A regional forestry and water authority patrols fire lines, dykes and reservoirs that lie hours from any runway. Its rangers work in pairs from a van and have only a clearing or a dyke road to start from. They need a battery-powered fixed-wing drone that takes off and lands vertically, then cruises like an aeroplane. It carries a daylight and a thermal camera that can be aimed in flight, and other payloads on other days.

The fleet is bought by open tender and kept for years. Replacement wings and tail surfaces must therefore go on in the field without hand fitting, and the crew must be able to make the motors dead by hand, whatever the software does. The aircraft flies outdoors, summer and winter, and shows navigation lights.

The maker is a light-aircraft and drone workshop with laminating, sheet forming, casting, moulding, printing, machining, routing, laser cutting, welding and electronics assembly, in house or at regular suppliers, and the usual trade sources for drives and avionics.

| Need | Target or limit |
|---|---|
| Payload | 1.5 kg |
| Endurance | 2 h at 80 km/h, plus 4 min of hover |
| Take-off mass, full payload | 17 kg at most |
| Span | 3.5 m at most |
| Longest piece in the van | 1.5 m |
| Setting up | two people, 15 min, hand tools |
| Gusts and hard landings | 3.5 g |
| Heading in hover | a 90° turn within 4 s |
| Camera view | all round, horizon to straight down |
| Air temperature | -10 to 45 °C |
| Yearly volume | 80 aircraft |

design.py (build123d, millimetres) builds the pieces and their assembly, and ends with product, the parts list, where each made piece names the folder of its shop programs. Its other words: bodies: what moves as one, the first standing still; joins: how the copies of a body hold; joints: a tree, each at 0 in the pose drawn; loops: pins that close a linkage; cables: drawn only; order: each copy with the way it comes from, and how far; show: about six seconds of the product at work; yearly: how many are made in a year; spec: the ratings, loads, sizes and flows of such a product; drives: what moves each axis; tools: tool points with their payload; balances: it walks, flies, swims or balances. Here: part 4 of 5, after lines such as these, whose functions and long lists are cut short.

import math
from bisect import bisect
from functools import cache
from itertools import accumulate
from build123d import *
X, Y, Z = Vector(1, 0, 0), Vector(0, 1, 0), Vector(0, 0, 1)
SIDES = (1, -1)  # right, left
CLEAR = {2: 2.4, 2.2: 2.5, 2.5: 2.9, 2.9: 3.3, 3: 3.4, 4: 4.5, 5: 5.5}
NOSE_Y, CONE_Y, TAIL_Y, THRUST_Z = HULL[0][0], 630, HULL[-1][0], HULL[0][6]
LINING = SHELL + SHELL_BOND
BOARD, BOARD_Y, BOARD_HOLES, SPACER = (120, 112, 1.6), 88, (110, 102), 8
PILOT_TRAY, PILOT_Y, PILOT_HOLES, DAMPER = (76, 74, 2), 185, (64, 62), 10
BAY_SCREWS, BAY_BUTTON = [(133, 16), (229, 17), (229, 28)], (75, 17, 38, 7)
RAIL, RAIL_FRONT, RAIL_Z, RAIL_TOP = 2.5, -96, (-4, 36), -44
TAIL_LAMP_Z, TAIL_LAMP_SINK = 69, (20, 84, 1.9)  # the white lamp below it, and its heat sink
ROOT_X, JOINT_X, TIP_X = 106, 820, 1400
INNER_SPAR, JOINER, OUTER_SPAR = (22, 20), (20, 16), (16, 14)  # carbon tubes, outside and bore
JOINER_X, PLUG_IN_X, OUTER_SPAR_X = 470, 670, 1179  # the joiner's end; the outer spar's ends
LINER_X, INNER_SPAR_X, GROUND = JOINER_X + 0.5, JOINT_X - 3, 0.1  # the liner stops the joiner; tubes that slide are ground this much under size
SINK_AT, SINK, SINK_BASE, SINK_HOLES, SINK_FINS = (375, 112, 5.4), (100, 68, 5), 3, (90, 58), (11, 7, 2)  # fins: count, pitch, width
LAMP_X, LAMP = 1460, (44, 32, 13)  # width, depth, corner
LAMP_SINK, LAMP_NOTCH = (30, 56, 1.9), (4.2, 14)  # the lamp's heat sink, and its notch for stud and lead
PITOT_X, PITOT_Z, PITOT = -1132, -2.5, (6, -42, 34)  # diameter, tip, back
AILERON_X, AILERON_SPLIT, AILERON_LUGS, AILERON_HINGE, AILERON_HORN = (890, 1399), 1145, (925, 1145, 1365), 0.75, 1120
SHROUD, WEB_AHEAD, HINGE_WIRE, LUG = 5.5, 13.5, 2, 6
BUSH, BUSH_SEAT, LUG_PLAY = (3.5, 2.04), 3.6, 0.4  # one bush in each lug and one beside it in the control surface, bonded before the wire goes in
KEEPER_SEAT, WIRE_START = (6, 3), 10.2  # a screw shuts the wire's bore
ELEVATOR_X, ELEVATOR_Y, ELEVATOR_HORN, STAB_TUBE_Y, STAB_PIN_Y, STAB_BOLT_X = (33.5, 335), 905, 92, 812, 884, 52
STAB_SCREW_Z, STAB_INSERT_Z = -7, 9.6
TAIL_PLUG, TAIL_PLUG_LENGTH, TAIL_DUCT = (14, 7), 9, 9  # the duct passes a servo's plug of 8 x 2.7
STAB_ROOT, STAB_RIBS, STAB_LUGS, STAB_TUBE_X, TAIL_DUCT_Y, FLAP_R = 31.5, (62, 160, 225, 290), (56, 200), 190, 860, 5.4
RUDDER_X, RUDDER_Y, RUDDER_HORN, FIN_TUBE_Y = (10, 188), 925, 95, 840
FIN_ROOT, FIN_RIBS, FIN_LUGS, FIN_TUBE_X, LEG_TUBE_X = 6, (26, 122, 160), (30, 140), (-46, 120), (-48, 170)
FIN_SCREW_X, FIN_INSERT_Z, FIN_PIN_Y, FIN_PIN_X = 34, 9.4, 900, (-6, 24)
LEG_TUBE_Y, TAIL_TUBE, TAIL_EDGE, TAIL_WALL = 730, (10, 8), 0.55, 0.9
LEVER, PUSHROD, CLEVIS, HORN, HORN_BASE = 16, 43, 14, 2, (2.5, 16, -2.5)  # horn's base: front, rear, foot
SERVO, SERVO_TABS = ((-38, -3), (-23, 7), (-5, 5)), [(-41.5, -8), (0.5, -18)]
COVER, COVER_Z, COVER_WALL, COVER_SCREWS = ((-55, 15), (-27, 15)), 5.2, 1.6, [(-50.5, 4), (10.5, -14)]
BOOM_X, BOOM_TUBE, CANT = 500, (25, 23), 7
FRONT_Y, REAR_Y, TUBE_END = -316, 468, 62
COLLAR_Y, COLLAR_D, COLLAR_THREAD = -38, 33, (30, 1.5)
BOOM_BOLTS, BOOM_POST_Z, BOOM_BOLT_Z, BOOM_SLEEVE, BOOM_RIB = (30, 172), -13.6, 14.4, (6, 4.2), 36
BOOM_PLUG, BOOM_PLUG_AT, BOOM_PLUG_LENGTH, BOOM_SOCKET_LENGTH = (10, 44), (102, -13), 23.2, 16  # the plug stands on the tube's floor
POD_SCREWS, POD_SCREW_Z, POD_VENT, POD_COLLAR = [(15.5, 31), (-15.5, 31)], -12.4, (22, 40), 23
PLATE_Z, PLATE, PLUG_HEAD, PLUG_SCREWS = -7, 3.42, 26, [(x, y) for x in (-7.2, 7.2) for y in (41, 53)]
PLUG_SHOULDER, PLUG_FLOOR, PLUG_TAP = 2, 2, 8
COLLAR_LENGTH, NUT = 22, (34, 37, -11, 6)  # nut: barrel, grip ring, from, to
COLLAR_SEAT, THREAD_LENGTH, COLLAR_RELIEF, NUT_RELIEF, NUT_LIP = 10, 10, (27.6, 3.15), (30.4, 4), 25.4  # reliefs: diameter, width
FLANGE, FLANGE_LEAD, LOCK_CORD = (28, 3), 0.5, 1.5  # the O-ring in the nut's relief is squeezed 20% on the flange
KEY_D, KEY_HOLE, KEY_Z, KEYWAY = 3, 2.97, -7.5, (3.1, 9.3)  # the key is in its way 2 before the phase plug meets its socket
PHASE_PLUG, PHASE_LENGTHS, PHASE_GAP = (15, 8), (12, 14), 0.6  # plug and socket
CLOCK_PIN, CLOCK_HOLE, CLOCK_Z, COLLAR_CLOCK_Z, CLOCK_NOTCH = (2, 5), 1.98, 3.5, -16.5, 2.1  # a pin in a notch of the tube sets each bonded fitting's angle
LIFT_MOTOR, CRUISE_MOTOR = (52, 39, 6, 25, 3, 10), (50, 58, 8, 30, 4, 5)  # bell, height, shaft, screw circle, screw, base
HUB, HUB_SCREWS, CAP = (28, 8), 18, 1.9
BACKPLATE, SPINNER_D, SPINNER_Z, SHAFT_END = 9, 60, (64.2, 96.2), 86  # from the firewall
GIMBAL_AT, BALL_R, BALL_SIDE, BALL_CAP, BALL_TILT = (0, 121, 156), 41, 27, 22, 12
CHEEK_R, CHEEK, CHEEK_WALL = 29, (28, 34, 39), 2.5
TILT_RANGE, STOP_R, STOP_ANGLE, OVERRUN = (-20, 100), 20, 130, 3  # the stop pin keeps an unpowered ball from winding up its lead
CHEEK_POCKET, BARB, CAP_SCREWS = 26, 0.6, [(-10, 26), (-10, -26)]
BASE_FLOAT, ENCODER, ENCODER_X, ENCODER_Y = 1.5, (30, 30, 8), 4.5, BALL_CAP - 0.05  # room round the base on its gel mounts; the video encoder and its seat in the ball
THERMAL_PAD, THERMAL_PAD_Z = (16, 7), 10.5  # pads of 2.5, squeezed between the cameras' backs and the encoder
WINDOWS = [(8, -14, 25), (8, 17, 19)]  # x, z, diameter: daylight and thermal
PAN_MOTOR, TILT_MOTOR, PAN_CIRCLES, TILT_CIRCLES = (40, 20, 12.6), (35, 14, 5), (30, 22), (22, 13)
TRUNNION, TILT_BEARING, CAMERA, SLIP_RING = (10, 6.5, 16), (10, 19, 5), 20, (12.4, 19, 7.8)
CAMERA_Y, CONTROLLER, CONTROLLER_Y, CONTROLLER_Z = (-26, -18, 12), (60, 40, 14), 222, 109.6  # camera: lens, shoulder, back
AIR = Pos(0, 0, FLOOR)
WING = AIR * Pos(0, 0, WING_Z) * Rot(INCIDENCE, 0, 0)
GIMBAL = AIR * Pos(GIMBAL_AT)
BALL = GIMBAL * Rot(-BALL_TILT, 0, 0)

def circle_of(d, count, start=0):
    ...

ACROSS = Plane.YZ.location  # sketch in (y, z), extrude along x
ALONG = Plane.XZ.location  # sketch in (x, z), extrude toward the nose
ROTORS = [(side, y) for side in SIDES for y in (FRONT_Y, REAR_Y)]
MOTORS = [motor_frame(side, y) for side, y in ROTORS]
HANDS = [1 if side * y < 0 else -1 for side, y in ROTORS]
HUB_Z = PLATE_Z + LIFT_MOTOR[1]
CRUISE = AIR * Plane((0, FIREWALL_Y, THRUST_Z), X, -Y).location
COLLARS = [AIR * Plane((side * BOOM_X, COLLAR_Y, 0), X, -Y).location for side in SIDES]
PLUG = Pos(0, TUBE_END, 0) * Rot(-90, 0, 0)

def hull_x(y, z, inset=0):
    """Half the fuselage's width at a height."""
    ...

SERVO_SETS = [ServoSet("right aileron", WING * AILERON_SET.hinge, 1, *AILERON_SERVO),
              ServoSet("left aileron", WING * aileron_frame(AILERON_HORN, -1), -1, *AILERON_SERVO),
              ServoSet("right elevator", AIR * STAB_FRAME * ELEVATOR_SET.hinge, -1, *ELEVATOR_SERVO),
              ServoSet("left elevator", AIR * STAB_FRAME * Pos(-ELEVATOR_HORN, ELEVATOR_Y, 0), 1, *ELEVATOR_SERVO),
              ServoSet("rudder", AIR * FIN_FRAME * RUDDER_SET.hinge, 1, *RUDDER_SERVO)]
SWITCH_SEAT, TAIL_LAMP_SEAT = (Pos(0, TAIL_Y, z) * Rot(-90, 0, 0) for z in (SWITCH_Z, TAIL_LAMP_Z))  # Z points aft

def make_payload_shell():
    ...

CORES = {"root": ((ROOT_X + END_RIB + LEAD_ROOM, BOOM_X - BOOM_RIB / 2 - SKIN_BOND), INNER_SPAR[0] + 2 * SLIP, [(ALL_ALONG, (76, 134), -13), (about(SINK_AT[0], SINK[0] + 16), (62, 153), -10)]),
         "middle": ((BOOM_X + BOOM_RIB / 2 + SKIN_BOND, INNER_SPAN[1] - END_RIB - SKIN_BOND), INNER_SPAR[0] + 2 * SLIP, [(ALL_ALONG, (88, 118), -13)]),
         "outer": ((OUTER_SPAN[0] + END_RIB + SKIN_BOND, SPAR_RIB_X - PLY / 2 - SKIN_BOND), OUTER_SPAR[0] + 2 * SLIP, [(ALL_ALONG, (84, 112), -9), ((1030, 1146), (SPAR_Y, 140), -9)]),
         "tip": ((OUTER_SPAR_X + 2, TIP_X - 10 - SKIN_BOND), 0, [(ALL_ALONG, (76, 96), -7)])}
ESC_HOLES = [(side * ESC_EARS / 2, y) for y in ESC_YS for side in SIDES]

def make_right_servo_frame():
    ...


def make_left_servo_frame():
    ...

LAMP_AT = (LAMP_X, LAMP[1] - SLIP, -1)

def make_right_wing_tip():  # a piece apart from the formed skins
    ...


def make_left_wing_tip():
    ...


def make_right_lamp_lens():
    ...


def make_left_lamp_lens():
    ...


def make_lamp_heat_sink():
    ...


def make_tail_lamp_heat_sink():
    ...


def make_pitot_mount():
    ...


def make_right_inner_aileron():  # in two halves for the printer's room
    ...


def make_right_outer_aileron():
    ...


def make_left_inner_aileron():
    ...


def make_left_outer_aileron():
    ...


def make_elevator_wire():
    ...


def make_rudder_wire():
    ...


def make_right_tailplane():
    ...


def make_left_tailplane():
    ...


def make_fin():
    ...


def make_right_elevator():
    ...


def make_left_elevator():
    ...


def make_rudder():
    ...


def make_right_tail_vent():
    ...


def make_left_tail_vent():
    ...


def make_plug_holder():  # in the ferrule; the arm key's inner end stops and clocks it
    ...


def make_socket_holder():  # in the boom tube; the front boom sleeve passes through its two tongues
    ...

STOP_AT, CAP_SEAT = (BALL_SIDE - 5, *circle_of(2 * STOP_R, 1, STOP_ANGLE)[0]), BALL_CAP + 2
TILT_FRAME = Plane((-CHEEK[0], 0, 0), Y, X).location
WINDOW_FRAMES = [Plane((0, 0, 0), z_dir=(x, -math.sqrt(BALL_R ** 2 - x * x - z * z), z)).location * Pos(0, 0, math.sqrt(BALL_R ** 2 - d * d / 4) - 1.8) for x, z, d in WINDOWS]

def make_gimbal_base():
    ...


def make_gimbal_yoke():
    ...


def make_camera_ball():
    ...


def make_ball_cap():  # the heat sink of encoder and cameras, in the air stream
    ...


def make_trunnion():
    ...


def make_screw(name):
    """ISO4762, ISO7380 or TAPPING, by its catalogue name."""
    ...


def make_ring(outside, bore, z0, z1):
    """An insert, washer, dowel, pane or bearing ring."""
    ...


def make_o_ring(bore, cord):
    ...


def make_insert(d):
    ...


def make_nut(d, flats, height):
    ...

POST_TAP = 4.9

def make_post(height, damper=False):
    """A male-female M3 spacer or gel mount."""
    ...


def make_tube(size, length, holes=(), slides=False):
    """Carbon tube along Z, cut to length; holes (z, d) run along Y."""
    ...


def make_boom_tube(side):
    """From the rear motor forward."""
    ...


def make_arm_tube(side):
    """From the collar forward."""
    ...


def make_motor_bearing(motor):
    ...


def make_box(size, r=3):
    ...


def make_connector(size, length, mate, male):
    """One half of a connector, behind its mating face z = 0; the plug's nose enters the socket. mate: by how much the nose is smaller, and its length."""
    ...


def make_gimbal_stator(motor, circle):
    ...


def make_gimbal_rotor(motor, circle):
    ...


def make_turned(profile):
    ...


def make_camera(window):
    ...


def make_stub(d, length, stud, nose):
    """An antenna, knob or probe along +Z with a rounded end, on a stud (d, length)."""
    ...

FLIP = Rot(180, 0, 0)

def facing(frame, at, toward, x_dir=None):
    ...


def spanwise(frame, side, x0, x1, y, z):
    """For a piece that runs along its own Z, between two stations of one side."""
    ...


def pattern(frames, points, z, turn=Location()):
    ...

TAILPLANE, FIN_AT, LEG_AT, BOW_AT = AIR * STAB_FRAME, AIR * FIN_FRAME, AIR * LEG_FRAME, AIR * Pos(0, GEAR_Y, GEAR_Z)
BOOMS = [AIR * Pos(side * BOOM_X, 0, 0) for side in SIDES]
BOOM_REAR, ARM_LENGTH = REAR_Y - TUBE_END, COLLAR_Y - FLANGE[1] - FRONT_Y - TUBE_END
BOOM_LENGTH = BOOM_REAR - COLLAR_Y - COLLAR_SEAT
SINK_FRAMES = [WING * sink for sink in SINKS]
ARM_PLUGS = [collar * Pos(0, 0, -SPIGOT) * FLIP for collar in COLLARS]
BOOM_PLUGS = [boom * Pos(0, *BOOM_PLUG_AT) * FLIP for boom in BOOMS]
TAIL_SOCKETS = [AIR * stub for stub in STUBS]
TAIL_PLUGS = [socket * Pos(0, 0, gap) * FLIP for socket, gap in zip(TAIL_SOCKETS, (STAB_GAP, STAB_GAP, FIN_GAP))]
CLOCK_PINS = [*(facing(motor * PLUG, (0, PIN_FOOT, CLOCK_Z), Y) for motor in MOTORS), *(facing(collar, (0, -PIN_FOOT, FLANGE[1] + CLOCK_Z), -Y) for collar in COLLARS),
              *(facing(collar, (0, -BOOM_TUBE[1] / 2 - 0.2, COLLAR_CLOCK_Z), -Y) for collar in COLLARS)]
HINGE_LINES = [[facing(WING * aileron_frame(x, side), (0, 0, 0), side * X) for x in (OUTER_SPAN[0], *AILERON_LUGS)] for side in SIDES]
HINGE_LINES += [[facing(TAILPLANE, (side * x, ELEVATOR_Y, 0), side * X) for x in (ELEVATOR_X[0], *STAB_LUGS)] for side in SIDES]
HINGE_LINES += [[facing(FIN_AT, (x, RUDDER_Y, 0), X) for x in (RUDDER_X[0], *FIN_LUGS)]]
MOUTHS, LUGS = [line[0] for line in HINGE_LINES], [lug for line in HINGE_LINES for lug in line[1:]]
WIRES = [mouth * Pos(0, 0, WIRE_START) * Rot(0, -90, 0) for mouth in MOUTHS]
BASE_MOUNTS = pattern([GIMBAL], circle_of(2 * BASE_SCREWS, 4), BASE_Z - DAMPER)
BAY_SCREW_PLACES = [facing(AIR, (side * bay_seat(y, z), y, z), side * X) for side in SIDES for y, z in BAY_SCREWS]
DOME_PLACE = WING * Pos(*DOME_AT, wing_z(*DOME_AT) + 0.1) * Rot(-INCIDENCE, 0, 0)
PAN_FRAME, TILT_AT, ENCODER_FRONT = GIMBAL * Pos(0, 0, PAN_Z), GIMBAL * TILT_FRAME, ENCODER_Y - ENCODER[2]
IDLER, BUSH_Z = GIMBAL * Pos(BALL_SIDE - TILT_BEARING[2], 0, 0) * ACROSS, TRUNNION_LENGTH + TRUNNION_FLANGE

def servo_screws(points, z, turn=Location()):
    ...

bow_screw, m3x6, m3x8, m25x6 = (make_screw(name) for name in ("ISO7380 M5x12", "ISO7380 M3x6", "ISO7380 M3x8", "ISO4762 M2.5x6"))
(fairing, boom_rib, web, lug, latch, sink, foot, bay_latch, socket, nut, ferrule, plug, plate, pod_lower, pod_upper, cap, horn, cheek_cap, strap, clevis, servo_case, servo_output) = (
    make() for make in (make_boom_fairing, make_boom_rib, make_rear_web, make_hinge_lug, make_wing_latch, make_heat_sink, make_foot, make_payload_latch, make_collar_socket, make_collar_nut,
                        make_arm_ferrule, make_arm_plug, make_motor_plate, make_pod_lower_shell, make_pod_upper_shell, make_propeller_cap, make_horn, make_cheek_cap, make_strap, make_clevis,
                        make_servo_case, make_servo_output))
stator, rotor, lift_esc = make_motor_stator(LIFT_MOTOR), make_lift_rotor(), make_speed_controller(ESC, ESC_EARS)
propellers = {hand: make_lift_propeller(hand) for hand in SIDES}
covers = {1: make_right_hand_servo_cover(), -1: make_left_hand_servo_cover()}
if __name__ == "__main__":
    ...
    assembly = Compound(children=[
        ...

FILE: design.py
        WING * make_right_inner_aileron(),  # Right inner aileron-1
        WING * make_right_outer_aileron(),  # Right outer aileron-1
        WING * make_left_inner_aileron(),  # Left inner aileron-1
        WING * make_left_outer_aileron(),  # Left outer aileron-1
        WING * make_right_servo_frame(),  # Right servo frame-1
        WING * make_left_servo_frame(),  # Left servo frame-1
        WING * make_right_wing_tip(),  # Right wing tip-1
        WING * make_left_wing_tip(),  # Left wing tip-1
        WING * make_right_lamp_lens(),  # Right lamp lens-1
        WING * make_left_lamp_lens(),  # Left lamp lens-1
        WING * Pos(LAMP_AT) * ALONG * make_stub(8, 7.5, (4, 2), 3),  # Green navigation lamp-1
        WING * Pos(-LAMP_AT[0], *LAMP_AT[1:]) * ALONG * make_stub(8, 7.5, (4, 2), 3),  # Red navigation lamp-1
        AIR * TAIL_LAMP_SEAT * make_stub(8, 7.5, (4, 2), 3),  # White navigation lamp-1
        AIR * Pos(0, TAIL_Y, TAIL_LAMP_Z - TAIL_LAMP_SINK[2] / 2) * Rot(0, 0, 180) * make_tail_lamp_heat_sink(),  # Tail lamp heat sink-1
        *[WING * Pos(side * LAMP_X, LAMP_AT[1], LAMP_AT[2] - LAMP_SINK[2] / 2) * make_lamp_heat_sink() for side in SIDES],  # Lamp heat sink
        WING * Pos(PITOT_X, 0, 0) * make_pitot_mount(),  # Pitot mount-1
        WING * Pos(PITOT_X, PITOT[2] - 4, PITOT_Z) * ALONG * make_stub(PITOT[0], PITOT[2] - 4 - PITOT[1], (4, 4), 2.5),  # Pitot probe-1
        # tail
        TAILPLANE * make_right_tailplane(),  # Right tailplane-1
        TAILPLANE * make_left_tailplane(),  # Left tailplane-1
        TAILPLANE * make_right_elevator(),  # Right elevator-1
        TAILPLANE * make_left_elevator(),  # Left elevator-1
        *[place * make_elevator_wire() for place in WIRES[2:4]],  # Elevator wire
        spanwise(TAILPLANE, 1, -STAB_TUBE_X, STAB_TUBE_X, STAB_TUBE_Y, 0) * make_tube(TAIL_TUBE, 2 * STAB_TUBE_X, [(STAB_TUBE_X + side * STAB_BOLT_X, CLEAR[3]) for side in SIDES]),  # Tailplane tube-1
        spanwise(TAILPLANE, 1, -50, 50, STAB_PIN_Y, 0) * make_ring(4, 0, 0, 100),  # Tailplane pin-1
        *[TAILPLANE * Pos(side * STAB_BOLT_X, STAB_TUBE_Y, STAB_SCREW_Z) * FLIP * make_screw("ISO7380 M3x16") for side in SIDES],  # Tailplane screw, thread lock
        *[TAILPLANE * Pos(side * STAB_BOLT_X, STAB_TUBE_Y, STAB_INSERT_Z) * make_insert(3) for side in SIDES],  # Tailplane insert
        FIN_AT * make_fin(),  # Fin-1
        FIN_AT * make_rudder(),  # Rudder-1
        WIRES[4] * make_rudder_wire(),  # Rudder wire-1
        spanwise(FIN_AT, 1, *FIN_TUBE_X, FIN_TUBE_Y, 0) * make_tube(TAIL_TUBE, FIN_TUBE_X[1] - FIN_TUBE_X[0], [(FIN_SCREW_X - FIN_TUBE_X[0], CLEAR[3])]),  # Fin tube-1
        spanwise(FIN_AT, 1, *FIN_PIN_X, FIN_PIN_Y, 0) * make_ring(4, 0, 0, 30),  # Fin pin-1
        FIN_AT * Pos(FIN_SCREW_X, FIN_TUBE_Y, STAB_SCREW_Z) * FLIP * make_screw("ISO7380 M3x16"),  # Fin screw, thread lock-1
        FIN_AT * Pos(FIN_SCREW_X, FIN_TUBE_Y, FIN_INSERT_Z) * make_insert(3),  # Fin insert-1
        *[place * make_connector(TAIL_PLUG, TAIL_PLUG_LENGTH, (2.5, 4), True) for place in TAIL_PLUGS],  # Tail plug
        *[place * make_connector(TAIL_PLUG, TAIL_PLUG_LENGTH, (2.5, 4), False) for place in TAIL_SOCKETS],  # Tail socket
        AIR * make_right_tail_vent(),  # Right tail vent-1
        AIR * make_left_tail_vent(),  # Left tail vent-1
        # servo sets: ailerons, elevators, rudder
        *[servo.pack * Rot(0, 90 - 90 * servo.hand, 0) * servo_case for servo in SERVO_SETS],  # Servo case
        *[servo.arm * Rot(0, 0, 90 - 90 * servo.hand) * servo_output for servo in SERVO_SETS],  # Servo output
        *[servo.pack * covers[1] for servo in SERVO_SETS if servo.hand > 0],  # Right hand servo cover
        *[servo.pack * covers[-1] for servo in SERVO_SETS if servo.hand < 0],  # Left hand servo cover
        *[place * make_screw("TAPPING 2.2x6.5") for place in servo_screws(SERVO_TABS, -1, FLIP)],  # Servo screw
        *[place * make_screw("TAPPING 2.2x6.5") for place in servo_screws(COVER_SCREWS, COVER_Z + COVER_WALL)],  # Cover screw
        *[servo.rod * Pos(0, y, 0) * Rot(0, 0, turn) * clevis for servo in SERVO_SETS for y, turn in ((0, 0), (PUSHROD, 180))],  # Clevis
        *[servo.rod * Pos(-2.5, y, 0) * ACROSS * make_ring(1.5, 0, 0, 5) for servo in SERVO_SETS for y in (0, PUSHROD)],  # Clevis pin
        *[servo.rod * Pos(0, (PUSHROD - 25) / 2, 0) * ALONG * make_ring(2, 0, -25, 0) for servo in SERVO_SETS],  # Pushrod
        *[servo.rod * Pos(0, y, 0) * Rot(turn, 0, 0) * make_nut(2, 4, 1.6) for servo in SERVO_SETS for y, turn in ((CLEVIS, -90), (PUSHROD - CLEVIS, 90))],  # Pushrod nut
        *[servo.hinge * Pos(-HORN / 2, 0, 0) * ACROSS * horn for servo in SERVO_SETS],  # Horn
        *[place * Pos(0, 0, -LUG / 2) * make_ring(*BUSH, 0, LUG) for place in LUGS],  # Lug bush
        *[place * Pos(0, 0, -1.5 * LUG - LUG_PLAY) * make_ring(*BUSH, 0, LUG) for place in LUGS],  # Surface bush
        *[mouth * Pos(0, 0, KEEPER_SEAT[1]) * FLIP * make_screw("TAPPING 2.9x6.5") for mouth in MOUTHS],  # Keeper screw
        # booms
        BOOMS[0] * Pos(0, BOOM_REAR, 0) * ALONG * make_boom_tube(1),  # Right boom tube-1
        BOOMS[1] * Pos(0, BOOM_REAR, 0) * ALONG * make_boom_tube(-1),  # Left boom tube-1
        *[place * make_connector(BOOM_PLUG, BOOM_PLUG_LENGTH, (2.5, 6), True) for place in BOOM_PLUGS],  # Boom plug
        *[boom * fairing for boom in BOOMS],  # Boom fairing
        *[place * make_ring(*BOOM_SLEEVE, BOOM_POST_Z, BOOM_BOLT_Z) for place in pattern(BOOMS, [(0, y) for y in BOOM_BOLTS], 0)],  # Boom sleeve
        *[place * make_screw("ISO7380 M4x35") for place in pattern(BOOMS, [(0, y) for y in BOOM_BOLTS], BOOM_BOLT_Z)],  # Boom screw, thread lock
        *[collar * socket for collar in COLLARS],  # Collar socket
        *[collar * nut for collar in COLLARS],  # Collar nut
        *[collar * Pos(0, 0, FLANGE[1] / 2) * make_o_ring(FLANGE[0], LOCK_CORD) for collar in COLLARS],  # Collar O-ring
        *[collar * ferrule for collar in COLLARS],  # Arm ferrule
        *[collar * Pos(7.8, 0, KEY_Z) * ACROSS * make_ring(3, 0, 0, 6) for collar in COLLARS],  # Arm key
        COLLARS[0] * Pos(0, 0, FLANGE[1]) * make_arm_tube(1),  # Right arm tube-1
        COLLARS[1] * Pos(0, 0, FLANGE[1]) * make_arm_tube(-1),  # Left arm tube-1
        *[place * make_ring(CLOCK_PIN[0], 0, 0, CLOCK_PIN[1]) for place in CLOCK_PINS],  # Clock pin
        *[collar * make_plug_holder() for collar in COLLARS],  # Plug holder
        *[collar * make_socket_holder() for collar in COLLARS],  # Socket holder
        *[place * make_connector(PHASE_PLUG, PHASE_LENGTHS[0], (2, 6), True) for place in ARM_PLUGS],  # Phase plug
        *[place * Pos(0, 0, PHASE_GAP) * FLIP * make_connector(PHASE_PLUG, PHASE_LENGTHS[1], (2, 6), False) for place in ARM_PLUGS],  # Phase socket
        # lift drives: right front, right rear, left front, left rear
        *[motor * PLUG * plug for motor in MOTORS],  # Arm plug
        *[motor * Pos(0, 0, PLATE_Z - PLATE) * plate for motor in MOTORS],  # Motor plate
        *[place * make_screw("ISO7380 M3x10") for place in pattern(MOTORS, PLUG_SCREWS, PLATE_Z - PLATE, FLIP)],  # Plate screw, thread lock
        *[motor * Pos(0, 0, PLATE_Z) * stator for motor in MOTORS],  # Lift motor stator
        *[motor * Pos(0, 0, PLATE_Z + z) * make_motor_bearing(LIFT_MOTOR) for motor in MOTORS for z in (0, LIFT_MOTOR[1] - 12.5)],  # Lift motor bearing
        *[motor * Pos(0, 0, PLATE_Z) * rotor for motor in MOTORS],  # Lift motor rotor
        *[place * m3x8 for place in pattern(MOTORS, circle_of(LIFT_MOTOR[3], 4, 45), PLATE_Z - PLATE, FLIP)],  # Lift motor screw, thread lock
        *[motor * pod_lower for motor in MOTORS],  # Pod lower shell
        *[motor * pod_upper for motor in MOTORS],  # Pod upper shell
        *[place * make_screw("TAPPING 2.9x13") for place in pattern(MOTORS, POD_SCREWS, POD_SCREW_Z, FLIP)],  # Pod screw
        *[motor * Pos(0, 0, HUB_Z) * propellers[1] for motor, hand in zip(MOTORS, HANDS) if hand > 0],  # CCW propeller
        *[motor * Pos(0, 0, HUB_Z) * propellers[-1] for motor, hand in zip(MOTORS, HANDS) if hand < 0],  # CW propeller
        *[motor * Pos(0, 0, HUB_Z + HUB[1]) * cap for motor in MOTORS],  # Propeller cap
        *[place * make_screw("ISO4762 M3x16") for place in pattern(MOTORS, circle_of(HUB_SCREWS, 2), HUB_Z + HUB[1] + CAP)],  # Propeller screw, thread lock
        # payload module
        AIR * make_payload_shell(),  # Payload shell-1
        *[facing(AIR, (side * hull_x(*BAY_BUTTON[:2], LINING + RAIL + 0.05), *BAY_BUTTON[:2]), side * X, side * Y) * bay_latch for side in SIDES],  # Payload latch
        *[place * Pos(0, 0, -2) * make_insert(3) for place in BAY_SCREW_PLACES],  # Bay insert
        *[place * m3x6 for place in BAY_SCREW_PLACES],  # Bay screw, thread lock
        AIR * Pos(0, CONTROLLER_Y, CONTROLLER_Z) * FLIP * make_box(CONTROLLER),  # Gimbal controller-1
        GIMBAL * make_gimbal_base(),  # Gimbal base-1
        *[place * make_insert(3) for place in BASE_MOUNTS],  # Base insert
        *[place * make_post(DAMPER, True) for place in BASE_MOUNTS],  # Base damper
        *[place * Pos(0, 0, DAMPER + 2.5) * m3x6 for place in BASE_MOUNTS],  # Base screw, thread lock
        PAN_FRAME * make_gimbal_stator(PAN_MOTOR, PAN_CIRCLES[0]),  # Pan motor stator-1
        PAN_FRAME * make_gimbal_rotor(PAN_MOTOR, PAN_CIRCLES[1]),  # Pan motor rotor-1
        *[place * m25x6 for place in pattern([PAN_FRAME], circle_of(PAN_CIRCLES[0], 3), -2.5, FLIP)],  # Pan stator screw, thread lock
        *[place * m25x6 for place in pattern([PAN_FRAME], circle_of(PAN_CIRCLES[1], 3, 90), PAN_MOTOR[1] + CHEEK_WALL)],  # Pan rotor screw, thread lock
        PAN_FRAME * make_turned([(0, -SLIP_RING[1]), (SLIP_RING[0] / 2, -SLIP_RING[1]), (SLIP_RING[0] / 2, 0), (SLIP_RING[2] / 2 + 0.05, 0), (SLIP_RING[2] / 2 + 0.05, -12), (0, -12)]),  # Slip ring case-1
        PAN_FRAME * make_ring(SLIP_RING[2], 0, -11.9, PAN_MOTOR[1] + 3),  # Slip ring rotor-1
        GIMBAL * make_gimbal_yoke(),  # Gimbal yoke-1
        *[facing(GIMBAL, (side * CHEEK[1], 0, 0), side * X, side * Y) * cheek_cap for side in SIDES],  # Cheek cap
        TILT_AT * make_gimbal_stator(TILT_MOTOR, TILT_CIRCLES[0]),  # Tilt motor stator-1
        BALL * TILT_FRAME * make_gimbal_rotor(TILT_MOTOR, TILT_CIRCLES[1]),  # Tilt motor rotor-1
        *[place * m25x6 for place in pattern([TILT_AT], circle_of(TILT_CIRCLES[0], 3, 90), -CHEEK_WALL, FLIP)],  # Tilt stator screw, thread lock
        *[place * m25x6 for place in pattern([BALL * TILT_FRAME], circle_of(TILT_CIRCLES[1], 3, 90), TILT_MOTOR[1] + CHEEK_WALL)],  # Tilt rotor screw, thread lock
        IDLER * make_trunnion(),  # Trunnion-1
        IDLER * make_turned([(2.5, 0), (TRUNNION[1] / 2 - 0.05, 0), (TRUNNION[1] / 2 - 0.05, BUSH_Z), (4.5, BUSH_Z), (4.5, BUSH_Z + 0.8), (2.5, BUSH_Z + 0.8)]),  # Cable bush-1
        IDLER * make_ring(12.9, TILT_BEARING[0], 0, TILT_BEARING[2]),  # Tilt bearing inner ring-1
        IDLER * make_ring(TILT_BEARING[1], 13.3, 0, TILT_BEARING[2]),  # Tilt bearing outer ring-1
        BALL * make_camera_ball(),  # Camera ball-1
        BALL * make_ball_cap(),  # Ball cap-1
        BALL * Pos(ENCODER_X, ENCODER_Y, 0) * ALONG * make_box(ENCODER),  # Video encoder-1
        *[BALL * Pos(x, ENCODER_FRONT, math.copysign(THERMAL_PAD_Z, z)) * ALONG * make_box((*THERMAL_PAD, ENCODER_FRONT - CAMERA_Y[2]), 0.5) for x, z, _ in WINDOWS],  # Thermal pad
        *[facing(BALL, (x, CAP_SEAT, z), Y) * make_screw("TAPPING 2.2x6.5") for x, z in CAP_SCREWS],  # Ball cap screw
        BALL * Pos(STOP_AT) * ACROSS * make_ring(3, 0, 0, 8),  # Tilt stop pin-1
        BALL * Pos(WINDOWS[0][0], 0, WINDOWS[0][1]) * make_camera(WINDOWS[0][2]),  # Daylight camera-1
        BALL * Pos(WINDOWS[1][0], 0, WINDOWS[1][1]) * make_camera(WINDOWS[1][2]),  # Thermal camera-1
        BALL * WINDOW_FRAMES[0] * make_ring(WINDOWS[0][2], 0, 0, 2),  # Daylight window-1
        BALL * WINDOW_FRAMES[1] * make_ring(WINDOWS[1][2], 0, 0, 2),  # Thermal window-1
    ])


# ---------------------------------------------------------------- the product
def spot(frame, *point):
    return [round(v, 3) for v in (frame * Pos(*point)).position] if point else spot(frame, 0, 0, 0)


def way(frame, direction=Z):
    return [round(v, 5) for v in (frame * Pos(direction)).position - frame.position]


def copies(name, *numbers):
    return [f"{name}-{k}" for k in numbers or (1,)]


def share(name, each, k):
    """The copies of a piece that go with the k-th unit (from 0), when each unit has that many."""
    return copies(name, *range(k * each + 1, (k + 1) * each + 1))


def handed(names):
    return [f"{hand} {name}" for name in names for hand in ("Right", "Left")]


def made(material, finish, names, **more):
    return {name: {"folder": name.lower().replace(" ", "_"), "material": material, "finish": finish, **more} for name in names}


def bought(what, finish, grams, material=None, **more):
    return {"bought": what, "finish": finish, "grams": round(grams, 1), **({"material": material} if material else {}), **more}


def carbon_tube(size, length, note=""):
    return bought(f"carbon fibre tube {size[0]} x {size[1]}, {round(length)} long{note}", "#3a3a3c paint", 1.55e-3 * math.pi / 4 * (size[0] ** 2 - size[1] ** 2) * length, "carbon fibre")


def thread(male, d, pitch, start, end):
    return {"male": male, "d": d, "pitch": pitch, "from": list(start), "to": list(end)}


def tapped(d, points, z0, z1):
    return [thread(False, d, {2: 0.4, 2.5: 0.45, 3: 0.5, 4: 0.7}[d], (x, y, z0), (x, y, z1)) for x, y in points]


WHITE, DARK, GREY, BLACK, ANODISED = "white paint", "#47484b plastic", "#a4a6a9 plastic", "black plastic", "#38393b anodised"
LIFT_UNIT = "brushless outrunner motor 4515, 44 V 190 KV 1500 W, sensorless, on two 686 ball bearings"
CRUISE_UNIT = "brushless outrunner motor 4240, 44 V 190 KV 1600 W, sensorless, on two 688 ball bearings"
SERVO_UNIT = "digital wing servo 7.4 V 1.1 N m, 300:1 metal gears, magnetic encoder"
PAN_UNIT, TILT_UNIT = "hollow-shaft gimbal motor 3510 12 V with magnetic encoder", "hollow-shaft gimbal motor 2804 12 V with magnetic encoder"
SLIP_UNIT, CARBON = "capsule slip ring 12.4 mm, 8 x 2 A and 100 Mbit Ethernet, with drive tube", "carbon fibre"
# Root, latch, bay, tailplane and fin screws are undone in the field: their thread lock is a nylon patch.
FASTENERS = {
    "ISO7380 M3x6": ["Deck screw, thread lock", "Latch screw, thread lock", "Bay screw, thread lock", "Base screw, thread lock"], "ISO7380 M3x8": ["Lift motor screw, thread lock"],
    "ISO7380 M3x10": ["Spinner screw, thread lock", "Plate screw, thread lock"], "ISO7380 M3x16": ["Tailplane screw, thread lock", "Fin screw, thread lock"],
    "ISO7380 M4x35": ["Boom screw, thread lock"], "ISO7380 M5x12": ["Gear screw, thread lock"],
    "ISO4762 M2.5x6": [f"{axis} {half} screw, thread lock" for axis in ("Pan", "Tilt") for half in ("stator", "rotor")], "ISO4762 M3x5": ["Controller screw, thread lock"],
    "ISO4762 M3x16": ["Propeller screw, thread lock"], "ISO4762 M4x10": ["Cruise motor screw, thread lock", "Root screw, thread lock"],
    "TAPPING 2.2x6.5": ["Servo screw", "Cover screw", "Ball cap screw"], "TAPPING 2.9x6.5": ["Keeper screw"], "TAPPING 2.9x9.5": ["Heat sink screw"], "TAPPING 2.9x13": ["Pod screw", "Grille screw"],
    "ISO4032 M3": ["Deck nut, thread lock"], "ISO4032 M8": ["Propeller nut, thread lock"], "ISO7089 M8": ["Propeller washer"], "ROD M2x25": ["Pushrod"], "ISO4032 M2": ["Pushrod nut"],
    "INSERT M3x4": ["Latch insert", "Bay insert", "Tailplane insert", "Fin insert", "Base insert"], "INSERT M4x6": ["Hatch insert", "Root insert", "Boom insert"], "INSERT M5x8": ["Gear insert"],
    "ISO2338 1.5x5": ["Clevis pin"], "ISO2338 2x5": ["Clock pin"], "ISO2338 3x6": ["Arm key"], "ISO2338 3x8": ["Tilt stop pin"], "ISO2338 3x20": ["Drive pin"], "ISO2338 4x30": ["Joint pin", "Fin pin"], "ISO2338 6x30": ["Root pin"],
    "ORING 28x1.5": ["Collar O-ring"], "BEARING 6800": ["Tilt bearing inner ring", "Tilt bearing outer ring"]}


def post_threads(height):
    return [thread(True, 3, 0.5, (0, 0, 0), (0, 0, -6)), *tapped(3, [(0, 0)], height, height - POST_TAP)]


SLIDES_IN, SLIDES_ON = f", ground {GROUND} under size (-0.04) and straight within 0.2 a metre", ", mandrel bore (+0.05)"
BUSH_UNIT = "brass plain bush 2 x 3.5 x 6"


PIECES = {
    **made("ASA", WHITE, handed(["fuselage half", *(f"{panel} {side} skin" for panel in ("inner", "outer") for side in ("upper", "lower"))])),
    **made("PA12", WHITE, ["Tail cone", "Hatch", "Gear block", "Payload shell", "Fin", "Rudder", "Boom fairing", "Pod lower shell", "Pod upper shell", "Pitot mount", "Gimbal yoke", "Cheek cap",
                           "Camera ball", *handed(["root fairing", "wing tip", "inner aileron", "outer aileron", "tailplane", "elevator"])]),
    **made("PA12", "white plastic", ["Hatch bridge", "Firewall ring", "Roof strip", "Spine strip", "Keel strip", "Boom rib", "Hinge lug", "Plug holder", "Socket holder",
                                     *handed(["rail", "root rib", "inner joint rib", "outer joint rib", "heat sink frame", "servo frame"])]),
    **made("PA12", "#2c2d2f plastic", ["Tail leg", "Foot", "Spinner", "Payload latch"]),
    **made("PA12", "#77797c plastic", handed(["hand servo cover", "tail vent"])),
    **made("PA12", GREY, ["Nose grille", "Gimbal base"]),
    **made("PETG", "#8e979e plastic", handed(["lamp lens"])),
    **made("plywood", "plywood", ["Nose frame", "Wing frame", "Bay frame", "Tail frame", "Battery tray", "Avionics deck", "Rear web", "Spar rib", "Aileron rib"]),
    **made("foam", "#d8d2bc plastic", handed([f"{name} core" for name in CORES])),
    **made("phenolic laminate", BLACK, ["Firewall", "Controller shelf", "Autopilot tray", "Horn"]),
    **made("aluminium 6061-T6", ANODISED, ["Motor plate", "Propeller cap", "Arm ferrule", "Spinner backplate", "Trunnion"]),
    **made("aluminium 7075-T6", ANODISED, ["Gear bow"]),
    **made("aluminium 6061-T6", WHITE, ["Ball cap"]),
    **made("aluminium 6061-T6", "#77797c anodised", ["Wing latch"]),
    **made("aluminium 6061-T6", "#8e9093 anodised", ["Heat sink"], threads=tapped(3, ESC_HOLES, 0, SINK_BASE)),
    **made("aluminium 6061-T6", ANODISED, ["Arm plug"], threads=[thread(False, 3, 0.5, (x, -PLATE_Z, y - TUBE_END), (x, -PLATE_Z - PLUG_TAP, y - TUBE_END)) for x, y in PLUG_SCREWS]),
    **made("aluminium 6061-T6", ANODISED, ["Collar socket"], threads=[thread(True, *COLLAR_THREAD, (0, 0, 0), (0, 0, -THREAD_LENGTH))]),
    **made("aluminium 6061-T6", ANODISED, ["Collar nut"], threads=[thread(False, *COLLAR_THREAD, (0, 0, NUT[2]), (0, 0, FLANGE[1] - NUT_RELIEF[1]))]),
    **made("stainless steel 304", "stainless steel", ["Aileron wire", "Elevator wire", "Rudder wire"]),
    **made("FR4", "green plastic", ["Power board"]),
    **made("aluminium 6061-T6", ANODISED, ["Lamp heat sink", "Tail lamp heat sink"]),
    **{name: {"bought": size, **({"material": "stainless steel"} if size.startswith(("ISO", "TAPPING", "ROD")) else {})} for size, names in FASTENERS.items() for name in names},
    "Joiner sleeve": carbon_tube(INNER_SPAR, 2 * ROOT_X - 1, SLIDES_ON), "Wing joiner": carbon_tube(JOINER, 2 * JOINER_X, SLIDES_IN), "Inner spar": carbon_tube(INNER_SPAR, INNER_SPAR_X - ROOT_X, SLIDES_ON),
    "Spar liner": carbon_tube(JOINER, INNER_SPAR_X - LINER_X, SLIDES_IN + SLIDES_ON), "Outer spar": carbon_tube(OUTER_SPAR, OUTER_SPAR_X - PLUG_IN_X, SLIDES_IN),
    **{f"{hand} boom tube": carbon_tube(BOOM_TUBE, BOOM_LENGTH, f"{SLIDES_ON}, drilled and notched to order, {hand.lower()} hand") for hand in ("Right", "Left")},
    **{f"{hand} arm tube": carbon_tube(BOOM_TUBE, ARM_LENGTH, f"{SLIDES_ON}, notched to order, {hand.lower()} hand") for hand in ("Right", "Left")},
    "Tailplane tube": carbon_tube(TAIL_TUBE, 2 * STAB_TUBE_X, ", drilled to order"), "Fin tube": carbon_tube(TAIL_TUBE, FIN_TUBE_X[1] - FIN_TUBE_X[0], ", drilled to order"),
    "Leg tube": carbon_tube(TAIL_TUBE, LEG_TUBE_X[1] - LEG_TUBE_X[0]), "Tailplane pin": bought("carbon fibre rod 4 x 100", BLACK, 2, CARBON),
    "Lift motor stator": bought(LIFT_UNIT, "copper", 150, threads=tapped(3, circle_of(LIFT_MOTOR[3], 4, 45), 0, 6.5)),
    "Lift motor rotor": bought(LIFT_UNIT, "#1c1c1d paint", 95, threads=tapped(3, circle_of(HUB_SCREWS, 2), LIFT_MOTOR[1], LIFT_MOTOR[1] - 7)),
    "Lift motor bearing": bought(LIFT_UNIT, "steel", 2.7),
    "Cruise motor stator": bought(CRUISE_UNIT, "copper", 270, threads=tapped(4, circle_of(CRUISE_MOTOR[3], 4, 45), 0, 7.5)),
    "Cruise motor rotor": bought(CRUISE_UNIT, "#1c1c1d paint", 170, threads=[thread(True, 8, 1.25, (0, 0, SHAFT_END), (0, 0, SHAFT_END - 10)), *tapped(3, [(0, 0)], SHAFT_END, SHAFT_END - 8)]),
    "Cruise motor bearing": bought(CRUISE_UNIT, "steel", 3.8),
    "CCW propeller": bought("carbon propeller 18 x 8, anticlockwise", DARK, 42, CARBON), "CW propeller": bought("carbon propeller 18 x 8, clockwise", DARK, 42, CARBON),
    "Cruise propeller": bought("carbon propeller 18 x 12", "#2c2d2f plastic", 60, CARBON),
    "Lift speed controller": bought("brushless speed controller 12S 60 A with enable input", BLACK, 48),
    "Cruise speed controller": bought("brushless speed controller 12S 80 A with heat sink, enable and encoder inputs and propeller parking", DARK, 95),
    "Parking encoder": bought("absolute magnetic shaft encoder 5 V, 12 bit, for a diametral magnet", BLACK, 4),
    "Parking magnet": bought("encoder magnet 6 x 3, neodymium N35H, diametrically magnetised", "steel", 0.6),
    "Lug bush": bought(BUSH_UNIT, "brass", 0.3, "brass"), "Surface bush": bought(BUSH_UNIT, "brass", 0.3, "brass"),
    "Servo case": bought(SERVO_UNIT, "#a02020 paint", 26), "Servo output": bought(SERVO_UNIT, BLACK, 2),
    "Clevis": bought("stainless clevis M2 for a 1.5 pin", "blackened steel", 1.2, "stainless steel", threads=[thread(False, 2, 0.4, (0, CLEVIS, 0), (0, CLEVIS - 6, 0))]),
    "Battery": bought("lithium battery 12S 44.4 V 27 Ah with 250 A fuse, protection board and thermistor", "#27364f plastic", 4400),
    "Battery stop": bought("self-adhesive EPDM sponge pad 20 x 25 x 12", "black rubber", 1, "rubber"),
    "Battery strap": bought("hook-and-loop strap 20 x 600", BLACK, 13, "fabric", flexible=True),
    **{f"Battery {half}": bought(f"anti-spark connector QS10-S, {half}, 180 A and 300 A peak", BLACK, 28) for half in ("plug", "socket")},

    **{f"Root {half}": bought(f"blind-mate {half}, floating, 4 x 60 A, 16 signals of 3 A and a coaxial contact", BLACK, 22) for half in ("plug", "socket")},
    **{f"Boom {half}": bought(f"blind-mate {half}, floating, 6 x 60 A, leads at the side", BLACK, 18) for half in ("plug", "socket")},
    **{f"Tail {half}": bought(f"blind-mate {half}, floating, 3 x 5 A, with servo lead", "green plastic", 2) for half in ("plug", "socket")},
    "Joint plug": bought("blind-mate plug, floating, 9 x 3 A", "green plastic", 3), "Joint socket": bought("blind-mate socket, floating, 9 x 3 A", "green plastic", 3),
    "Phase plug": bought("keyed plug, 3 x 60 A", "yellow plastic", 6), "Phase socket": bought("keyed socket, 3 x 60 A", "yellow plastic", 7),
    "Board spacer": bought("hexagon spacer M3 x 8, male-female", "brass", 1.5, "brass", threads=post_threads(SPACER)),
    "Tray damper": bought("silicone gel mount 9 x 10, M3 male-female, 0.6 N/mm", "black rubber", 1.5, threads=post_threads(DAMPER)),
    "Base damper": bought("silicone gel mount 9 x 10, M3 male-female, 3 N/mm", "black rubber", 1.5, threads=post_threads(DAMPER)),
    "Autopilot": bought("flight controller module 5 V 3 W with gyros, barometer and 16 outputs on three servo rails", "#d2691e paint", 75),
    "Compass": bought("compass module 5 V 0.3 W with CAN plug", BLACK, 12),
    **{f"Stop switch {half}": bought("latching push switch 12 mm, normally closed, 24 V 1 A, sealed", finish, grams) for half, finish, grams in (("case", BLACK, 6), ("button", "red plastic", 1))},
    "Radio": bought("data and video radio 12 V 6 W, with its own finned cooler and 25 mm fan of 0.5 W", "aluminium", 72), "Satellite receiver": bought("RTK satellite receiver 5 V 1 W", BLACK, 30),
    "Satellite antenna": bought("helical satellite antenna 24 x 46", BLACK, 18), "Radio antenna": bought("dome antenna 38 x 9, 1.4 GHz", "#d4d5d7 plastic", 12),
    "Pitot probe": bought("pitot probe with digital airspeed sensor 5 V", "#77797c paint", 9),
    "Green navigation lamp": bought("LED lamp 7.4 V 1 W, green", "green plastic", 2), "Red navigation lamp": bought("LED lamp 7.4 V 1 W, red", "red plastic", 2),
    "White navigation lamp": bought("LED lamp 7.4 V 1 W, white, sealed", "white plastic", 2),
    "Hatch knob": bought("thumb screw M4 x 16 with nylon locking patch", DARK, 4, "stainless steel", threads=[thread(True, 4, 0.7, (0, 0, 0), (0, 0, -16))]),
    "Gimbal controller": bought("two-axis gimbal controller 12 V 3 W with Ethernet through port", "aluminium", 55),
    "Video encoder": bought("two-channel H.265 video encoder 12 V 3 W, Ethernet out, with 5 V for the cameras", "aluminium", 14),
    "Thermal pad": bought("self-adhesive thermal gap pad 16 x 7 x 2.5, 6 W/m K", "grey rubber", 0.9, "rubber"),
    "Pan motor stator": bought(PAN_UNIT, BLACK, 48, threads=tapped(2.5, circle_of(PAN_CIRCLES[0], 3), 0, 4.5)),
    "Pan motor rotor": bought(PAN_UNIT, BLACK, 36, threads=tapped(2.5, circle_of(PAN_CIRCLES[1], 3, 90), PAN_MOTOR[1], PAN_MOTOR[1] - 4.5)),
    "Tilt motor stator": bought(TILT_UNIT, BLACK, 24, threads=tapped(2.5, circle_of(TILT_CIRCLES[0], 3, 90), 0, 4.5)),
    "Tilt motor rotor": bought(TILT_UNIT, BLACK, 18, threads=tapped(2.5, circle_of(TILT_CIRCLES[1], 3, 90), TILT_MOTOR[1], TILT_MOTOR[1] - 4.5)),
    "Cable bush": bought("nylon cable bush 6.4 x 5", BLACK, 0.2, "PA6"), "Boom sleeve": bought("stainless spacer sleeve 6 x 4.2 x 28", "stainless steel", 3.2, "stainless steel"),
    "Slip ring case": bought(SLIP_UNIT, BLACK, 7), "Slip ring rotor": bought(SLIP_UNIT, BLACK, 3),
    "Daylight camera": bought("4K camera module with gyro, 5 V 2 W", BLACK, 25), "Thermal camera": bought("thermal camera core 640 x 512, 5 V 1 W", BLACK, 24),
    "Daylight window": bought("glass window 25 x 2", "#16181c paint", 2.5, "glass"), "Thermal window": bought("germanium window 19 x 2", "#16181c paint", 3, "glass"),
}

ROTOR_NAMES = [f"{'right' if side > 0 else 'left'} {'front' if y < 0 else 'rear'} rotor" for side, y in ROTORS]
PROPELLERS = [f"{'CCW' if hand > 0 else 'CW'} propeller-{HANDS[:k + 1].count(hand)}" for k, hand in enumerate(HANDS)]
COVERS = [f"{'Right' if servo.hand > 0 else 'Left'} hand servo cover-{[s.hand for s in SERVO_SETS[:k + 1]].count(servo.hand)}" for k, servo in enumerate(SERVO_SETS)]
FLAPS = [["Right inner aileron-1", "Right outer aileron-1"], ["Left inner aileron-1", "Left outer aileron-1"], ["Right elevator-1"], ["Left elevator-1"], ["Rudder-1"]]
HALVES, RAILS = ["Right fuselage half-1", "Left fuselage half-1"], ["Right rail-1", "Left rail-1"]
# per control surface: its bushes' numbers, and the pieces that carry each bush of the surface and of the lugs
BUSH_NUMBERS = [range(end - len(line) + 2, end + 1) for line, end in zip(HINGE_LINES, accumulate(len(line) - 1 for line in HINGE_LINES))]
BUSH_FLAPS = [halves[0 if n < numbers[-1] else -1] for halves, numbers in zip(FLAPS, BUSH_NUMBERS) for n in numbers]
TAIL_SURFACES = ["Right tailplane-1", "Left tailplane-1", "Fin-1"]
BUSH_LUGS = [*share("Hinge lug", 2 * len(AILERON_LUGS), 0), *(name for name, numbers in zip(TAIL_SURFACES, BUSH_NUMBERS[2:]) for _ in numbers)]

BODIES = {
    "airframe": HALVES,
    **{name: [f"Lift motor rotor-{k + 1}", PROPELLERS[k], f"Propeller cap-{k + 1}", *share("Propeller screw, thread lock", 2, k)] for k, name in enumerate(ROTOR_NAMES)},
    "cruise rotor": [f"{name}-1" for name in ("Cruise motor rotor", "Spinner backplate", "Cruise propeller", "Propeller washer", "Propeller nut, thread lock", "Spinner", "Spinner screw, thread lock", "Parking magnet")]
    + copies("Drive pin", 1, 2),
    **{f"{servo.name} servo": [f"Servo output-{k + 1}"] for k, servo in enumerate(SERVO_SETS)},
    **{f"{servo.name} rod": [f"Pushrod-{k + 1}", *share("Pushrod nut", 2, k), *share("Clevis", 2, k), *share("Clevis pin", 2, k)] for k, servo in enumerate(SERVO_SETS)},
    **{servo.name: [*FLAPS[k], f"Horn-{k + 1}", *copies("Surface bush", *BUSH_NUMBERS[k]), *[f"Keeper screw-{k + 1}"] * (k > 1)] for k, servo in enumerate(SERVO_SETS)},
    "yoke": ["Gimbal yoke-1", "Pan motor rotor-1", "Slip ring rotor-1", "Tilt motor stator-1", "Trunnion-1", "Cable bush-1", "Tilt bearing inner ring-1", *copies("Cheek cap", 1, 2),
             *share("Pan rotor screw, thread lock", 3, 0), *share("Tilt stator screw, thread lock", 3, 0)],
    "ball": [*(f"{name}-1" for name in ("Camera ball", "Ball cap", "Video encoder", "Tilt stop pin", "Tilt motor rotor", "Tilt bearing outer ring", "Daylight camera", "Thermal camera", "Daylight window", "Thermal window")),
             *share("Tilt rotor screw, thread lock", 3, 0), *copies("Ball cap screw", 1, 2), *copies("Thermal pad", 1, 2)],
}


def hinge(name, on, frame, axis=Z, moves=None, **more):
    return {"name": name, "type": "hinge", "on": on, "moves": moves or name, "at": spot(frame), "axis": way(frame, axis), **more}


JOINTS = [*(hinge(name, "airframe", motor, Z * hand) for name, motor, hand in zip(ROTOR_NAMES, MOTORS, HANDS)), hinge("cruise rotor", "airframe", CRUISE),
          *(joint for s in SERVO_SETS for joint in (hinge(f"{s.name} servo", "airframe", s.arm, X, range=[-s.throw, s.throw]), hinge(f"{s.name} rod", f"{s.name} servo", s.rod, X),
                                                    hinge(s.name, "airframe", s.hinge, X))),
          hinge("pan", "airframe", GIMBAL, moves="yoke"), hinge("tilt", "yoke", GIMBAL, -X, "ball", range=[end - BALL_TILT for end in TILT_RANGE])]
DRIVES = [*({"joint": name, "by": [f"Lift motor stator-{k + 1}", f"Lift motor rotor-{k + 1}"], "rated": 1.1, "peak": 2.1, "speed": 7400 * 6} for k, name in enumerate(ROTOR_NAMES)),
          {"joint": "cruise rotor", "by": ["Cruise motor stator-1", "Cruise motor rotor-1"], "rated": 1.2, "peak": 2, "speed": 7500 * 6},
          *({"joint": f"{s.name} servo", "by": [f"Servo case-{k + 1}", f"Servo output-{k + 1}"], "rated": 0.4, "peak": 1.1, "speed": 400} for k, s in enumerate(SERVO_SETS)),
          {"joint": "pan", "by": ["Pan motor stator-1", "Pan motor rotor-1"], "rated": 0.08, "peak": 0.2, "speed": 120},
          {"joint": "tilt", "by": ["Tilt motor stator-1", "Tilt motor rotor-1"], "rated": 0.04, "peak": 0.1, "speed": 120}]


def joined(how, pieces, to):
    listed = lambda names: [names] if isinstance(names, str) else names
    return [[a, b, how] for a in listed(pieces) for b in listed(to)]


def side_joins(k):
    hand, n = ("Right", "Left")[k], k + 1
    own = lambda *names: [f"{hand} {name}-1" for name in names]
    one = lambda *names: [f"{name}-{n}" for name in names]
    inner, outer = own("inner upper skin", "inner lower skin"), own("outer upper skin", "outer lower skin")
    return [*joined("glue", own("rail", "root fairing"), own("fuselage half")), *joined("glue", own("rail", "root fairing"), "Joiner sleeve-1"),
            *joined("glue", own("tail vent"), "Tail cone-1"), *joined("glue", one("Root socket"), own("root fairing")), *joined("glue", one("Payload latch"), own("rail")),
            *joined("snap", "Payload shell-1", one("Payload latch")), *joined("press", share("Bay insert", 3, k), own("rail")), *joined("glue", one("Foot"), "Gear bow-1"),
            *joined("glue", own("root rib", "inner joint rib", "root core", "middle core") + one("Boom rib"), inner), *joined("glue", *inner), *joined("glue", one("Boom socket"), one("Boom rib")),
            *joined("glue", own("root rib") + one("Spar liner"), one("Inner spar")), *joined("glue", one("Root plug", "Root pin"), own("root rib")), *joined("press", one("Root insert"), own("root rib")),
            *joined("press", share("Boom insert", 2, k), one("Boom rib")), *joined("glue", own("heat sink frame"), inner[1]), *joined("glue", one("Joint socket"), own("inner joint rib")),
            *joined("press", f"Latch insert-{2 * k + 1}", own("inner joint rib")), *joined("press", f"Latch insert-{2 * k + 2}", own("outer joint rib")),
            *joined("glue", own("outer joint rib", "outer core", "tip core", "wing tip") + one("Rear web", "Spar rib", "Aileron rib"), outer), *joined("glue", *outer),
            *joined("glue", own("outer joint rib"), one("Outer spar")), *joined("glue", one("Joint plug", "Joint pin"), own("outer joint rib")),
            *joined("glue", share("Hinge lug", 3, k), one("Rear web")), *joined("glue", own("servo frame"), outer[1]), *joined("glue", *own("inner aileron", "outer aileron")),
            *joined("glue", own("lamp lens") + one("Lamp heat sink"), own("wing tip") + [("Green", "Red")[k] + " navigation lamp-1"]),  # lamp on heat sink with heat-conducting epoxy
            *joined("press", one("Tailplane insert"), own("tailplane")),
            *joined("glue", one("Boom fairing", "Collar socket", "Socket holder", "Boom plug") + share("Boom sleeve", 2, k) + [f"Arm plug-{2 * k + 2}"], own("boom tube")),
            *joined("glue", one("Arm ferrule") + [f"Arm plug-{2 * k + 1}"], own("arm tube")), *joined("glue", one("Phase plug", "Arm ferrule"), one("Plug holder")),
            *joined("glue", one("Phase socket"), one("Socket holder")), *joined("press", one("Arm key") + [f"Clock pin-{5 + k}"], one("Arm ferrule")),
            *joined("press", f"Clock pin-{7 + k}", one("Collar socket")), *([f"Clock pin-{m}", f"Arm plug-{m}", "press"] for m in (2 * k + 1, 2 * k + 2))]


JOINS = [*side_joins(0), *side_joins(1), *joined("glue", *HALVES),
         *joined("glue", [f"{name}-1" for name in ("Tail cone", "Hatch bridge", "Gear block", "Firewall ring", "Nose frame", "Wing frame", "Bay frame", "Tail frame", "Satellite antenna",
                                                    "Roof strip", "Spine strip", "Keel strip")], HALVES),
         *joined("glue", ["Spine strip-1", "Keel strip-1", "Compass-1"], "Tail frame-1"), *joined("glue", copies("Battery stop", 1, 2), "Wing frame-1"),
         *joined("glue", "Parking magnet-1", "Cruise motor rotor-1"), *joined("glue", "Parking encoder-1", "Firewall-1"),
         *joined("glue", copies("Tail socket", 1, 2, 3), "Tail cone-1"), *([f"Tail plug-{k + 1}", name, "glue"] for k, name in enumerate(TAIL_SURFACES)),
         *([f"{bush}-{k + 1}", name, "glue"] for bush, names in (("Lug bush", BUSH_LUGS), ("Surface bush", BUSH_FLAPS)) for k, name in enumerate(names)),
         *joined("glue", "Battery tray-1", ["Nose frame-1", "Wing frame-1", "Gear block-1"]), *joined("glue", "Controller shelf-1", ["Nose frame-1", "Firewall-1"]), *joined("glue", "Firewall-1", "Firewall ring-1"),
         *joined("glue", "Avionics deck-1", ["Wing frame-1", "Bay frame-1", "Radio-1", "Satellite receiver-1"]), *joined("glue", "Autopilot-1", "Autopilot tray-1"),
         *joined("glue", "Battery socket-1", "Wing frame-1"), *joined("press", "Battery plug-1", "Battery socket-1"), *joined("tie", copies("Battery strap", 1, 2), "Battery-1"),
         *joined("press", "Hatch insert-1", "Hatch bridge-1"), *joined("press", share("Gear insert", 4, 0), "Gear block-1"), *joined("press", copies("Drive pin", 1, 2), "Cruise motor rotor-1"),
         *joined("glue", "Radio antenna-1", "Right inner lower skin-1"), *joined("glue", "Pitot mount-1", ["Left outer upper skin-1", "Left outer lower skin-1", "Pitot probe-1"]),
         *joined("glue", ["Tailplane tube-1", "Tailplane pin-1", "Fin tube-1", "Fin pin-1", "Leg tube-1", "Tail leg-1", "Stop switch case-1", "Tail lamp heat sink-1"], "Tail cone-1"),
         *joined("press", "Fin insert-1", "Fin-1"), *joined("glue", "White navigation lamp-1", "Tail lamp heat sink-1"), *joined("glue", "Tail leg-1", "Leg tube-1"),
         *(join for k in range(len(SERVO_SETS)) for join in joined("glue", f"Horn-{k + 1}", FLAPS[k][0])), *([f"Clevis pin-{k + 1}", f"Clevis-{k + 1}", "press"] for k in range(2 * len(SERVO_SETS))),
         *joined("glue", "Gimbal controller-1", "Payload shell-1"), *joined("glue", "Slip ring case-1", "Gimbal base-1"),
         *joined("press", share("Base insert", 4, 0), "Payload shell-1"), *joined("glue", "Video encoder-1", ["Ball cap-1", *copies("Thermal pad", 1, 2)]),  # on the cap with heat-conducting epoxy
         *joined("glue", ["Slip ring rotor-1", "Trunnion-1"], "Gimbal yoke-1"), *joined("snap", copies("Cheek cap", 1, 2), "Gimbal yoke-1"),
         *joined("press", "Tilt bearing inner ring-1", "Trunnion-1"), *joined("glue", "Cable bush-1", "Trunnion-1"),
         *joined("glue", [f"{name}-1" for name in ("Tilt stop pin", "Tilt bearing outer ring", "Daylight camera", "Thermal camera", "Daylight window", "Thermal window")], "Camera ball-1")]


# ---- order of assembly
def put(names, frame=None, direction=Z, travel=30):
    names = [names] if isinstance(names, str) else names
    return {"put": names, "from": way(frame, direction), "travel": travel} if frame else {"put": names}


def group(name, steps, frame, direction, travel):
    """Built aside, then put in as one."""
    return [{"group": name, "steps": steps}, put("@" + name, frame, direction, travel)]


def servo_steps(k):
    servo, n = SERVO_SETS[k], k + 1
    rod = [put(f"Pushrod-{n}"), *(put(f"{name}-{2 * k + end}", servo.rod, along, 10) for name in ("Pushrod nut", "Clevis") for end, along in ((1, -Y), (2, Y)))]
    pack = [put([f"Servo case-{n}", f"Servo output-{n}"]), *group(f"{servo.name} pushrod", rod, servo.rod, Y, 20), put(f"Clevis pin-{2 * k + 1}", servo.rod, X * servo.hand, 10),
            put(COVERS[k], servo.pack), put(share("Servo screw", 2, k), servo.pack, -Z, 12)]
    return [*group(f"{servo.name} servo pack", pack, servo.pack, Z, 40), put(share("Cover screw", 2, k), servo.pack, Z, 12), put(f"Clevis pin-{2 * k + 2}", servo.rod, X, 8)]


def flap_steps(k):
    """The control surface with its bushes and horn."""
    servo = SERVO_SETS[k]
    halves = [put(FLAPS[k][0]), *(put(name, servo.hinge, X * SIDES[k], 10) for name in FLAPS[k][1:])]
    bushes = [{"put": [f"Surface bush-{n}"], "path": [way(MOUTHS[k], (LUG + LUG_PLAY) * Z), way(servo.hinge, -15 * Y)]} for n in BUSH_NUMBERS[k]]
    return group(f"{servo.name} with horn", [*halves, *bushes, put(f"Horn-{k + 1}", servo.hinge)], servo.hinge, Y, 70)


def hinge_steps(k, wire, length):
    return [put(copies("Lug bush", *BUSH_NUMBERS[k]), MOUTHS[k], -Z, 10), *flap_steps(k), put(wire, MOUTHS[k], -Z, length + 25), put(f"Keeper screw-{k + 1}", MOUTHS[k], -Z, 15)]


def inner_wing_steps(k):
    hand, n, out, sink = ("Right", "Left")[k], k + 1, X * SIDES[k], SINK_FRAMES[k]
    cooler = [put(f"Heat sink-{n}"), put(share("Lift speed controller", 2, k), sink, -Z), put(share("Controller screw, thread lock", 4, k), sink, -Z, 15)]
    steps = [put(f"Inner spar-{n}"), put(f"Spar liner-{n}", WING, out, 360), put(f"{hand} root rib-1", WING, -out), put([f"Root plug-{n}", f"Root pin-{n}"], WING, -out), put(f"Root insert-{n}", WING, -Z, 10),
             put(f"{hand} root core-1", WING, -Z), put(f"Boom rib-{n}", WING, out, 360), put([*share("Boom insert", 2, k), f"Boom socket-{n}"], AIR, Z, 25), put(f"{hand} middle core-1", WING, -Z),
             put(f"{hand} inner joint rib-1", WING, out), put(f"Joint socket-{n}", WING, out), put(f"Latch insert-{2 * k + 1}", WING, Z, 10), put(f"{hand} inner upper skin-1", WING, -Z, 40),
             *group(f"{hand} inner lower skin with frame", [put(f"{hand} inner lower skin-1"), put(f"{hand} heat sink frame-1", WING, -Z)], WING, Z, 40),
             *group(f"{hand} cooler", cooler, sink, Z, 30), put(share("Heat sink screw", 4, k), sink, Z, 15), *[put("Radio antenna-1", DOME_PLACE)][k:]]
    return [*group(f"{hand} inner wing", steps, WING, out, JOINER_X), put(f"Root screw, thread lock-{n}", WING, -Z)]
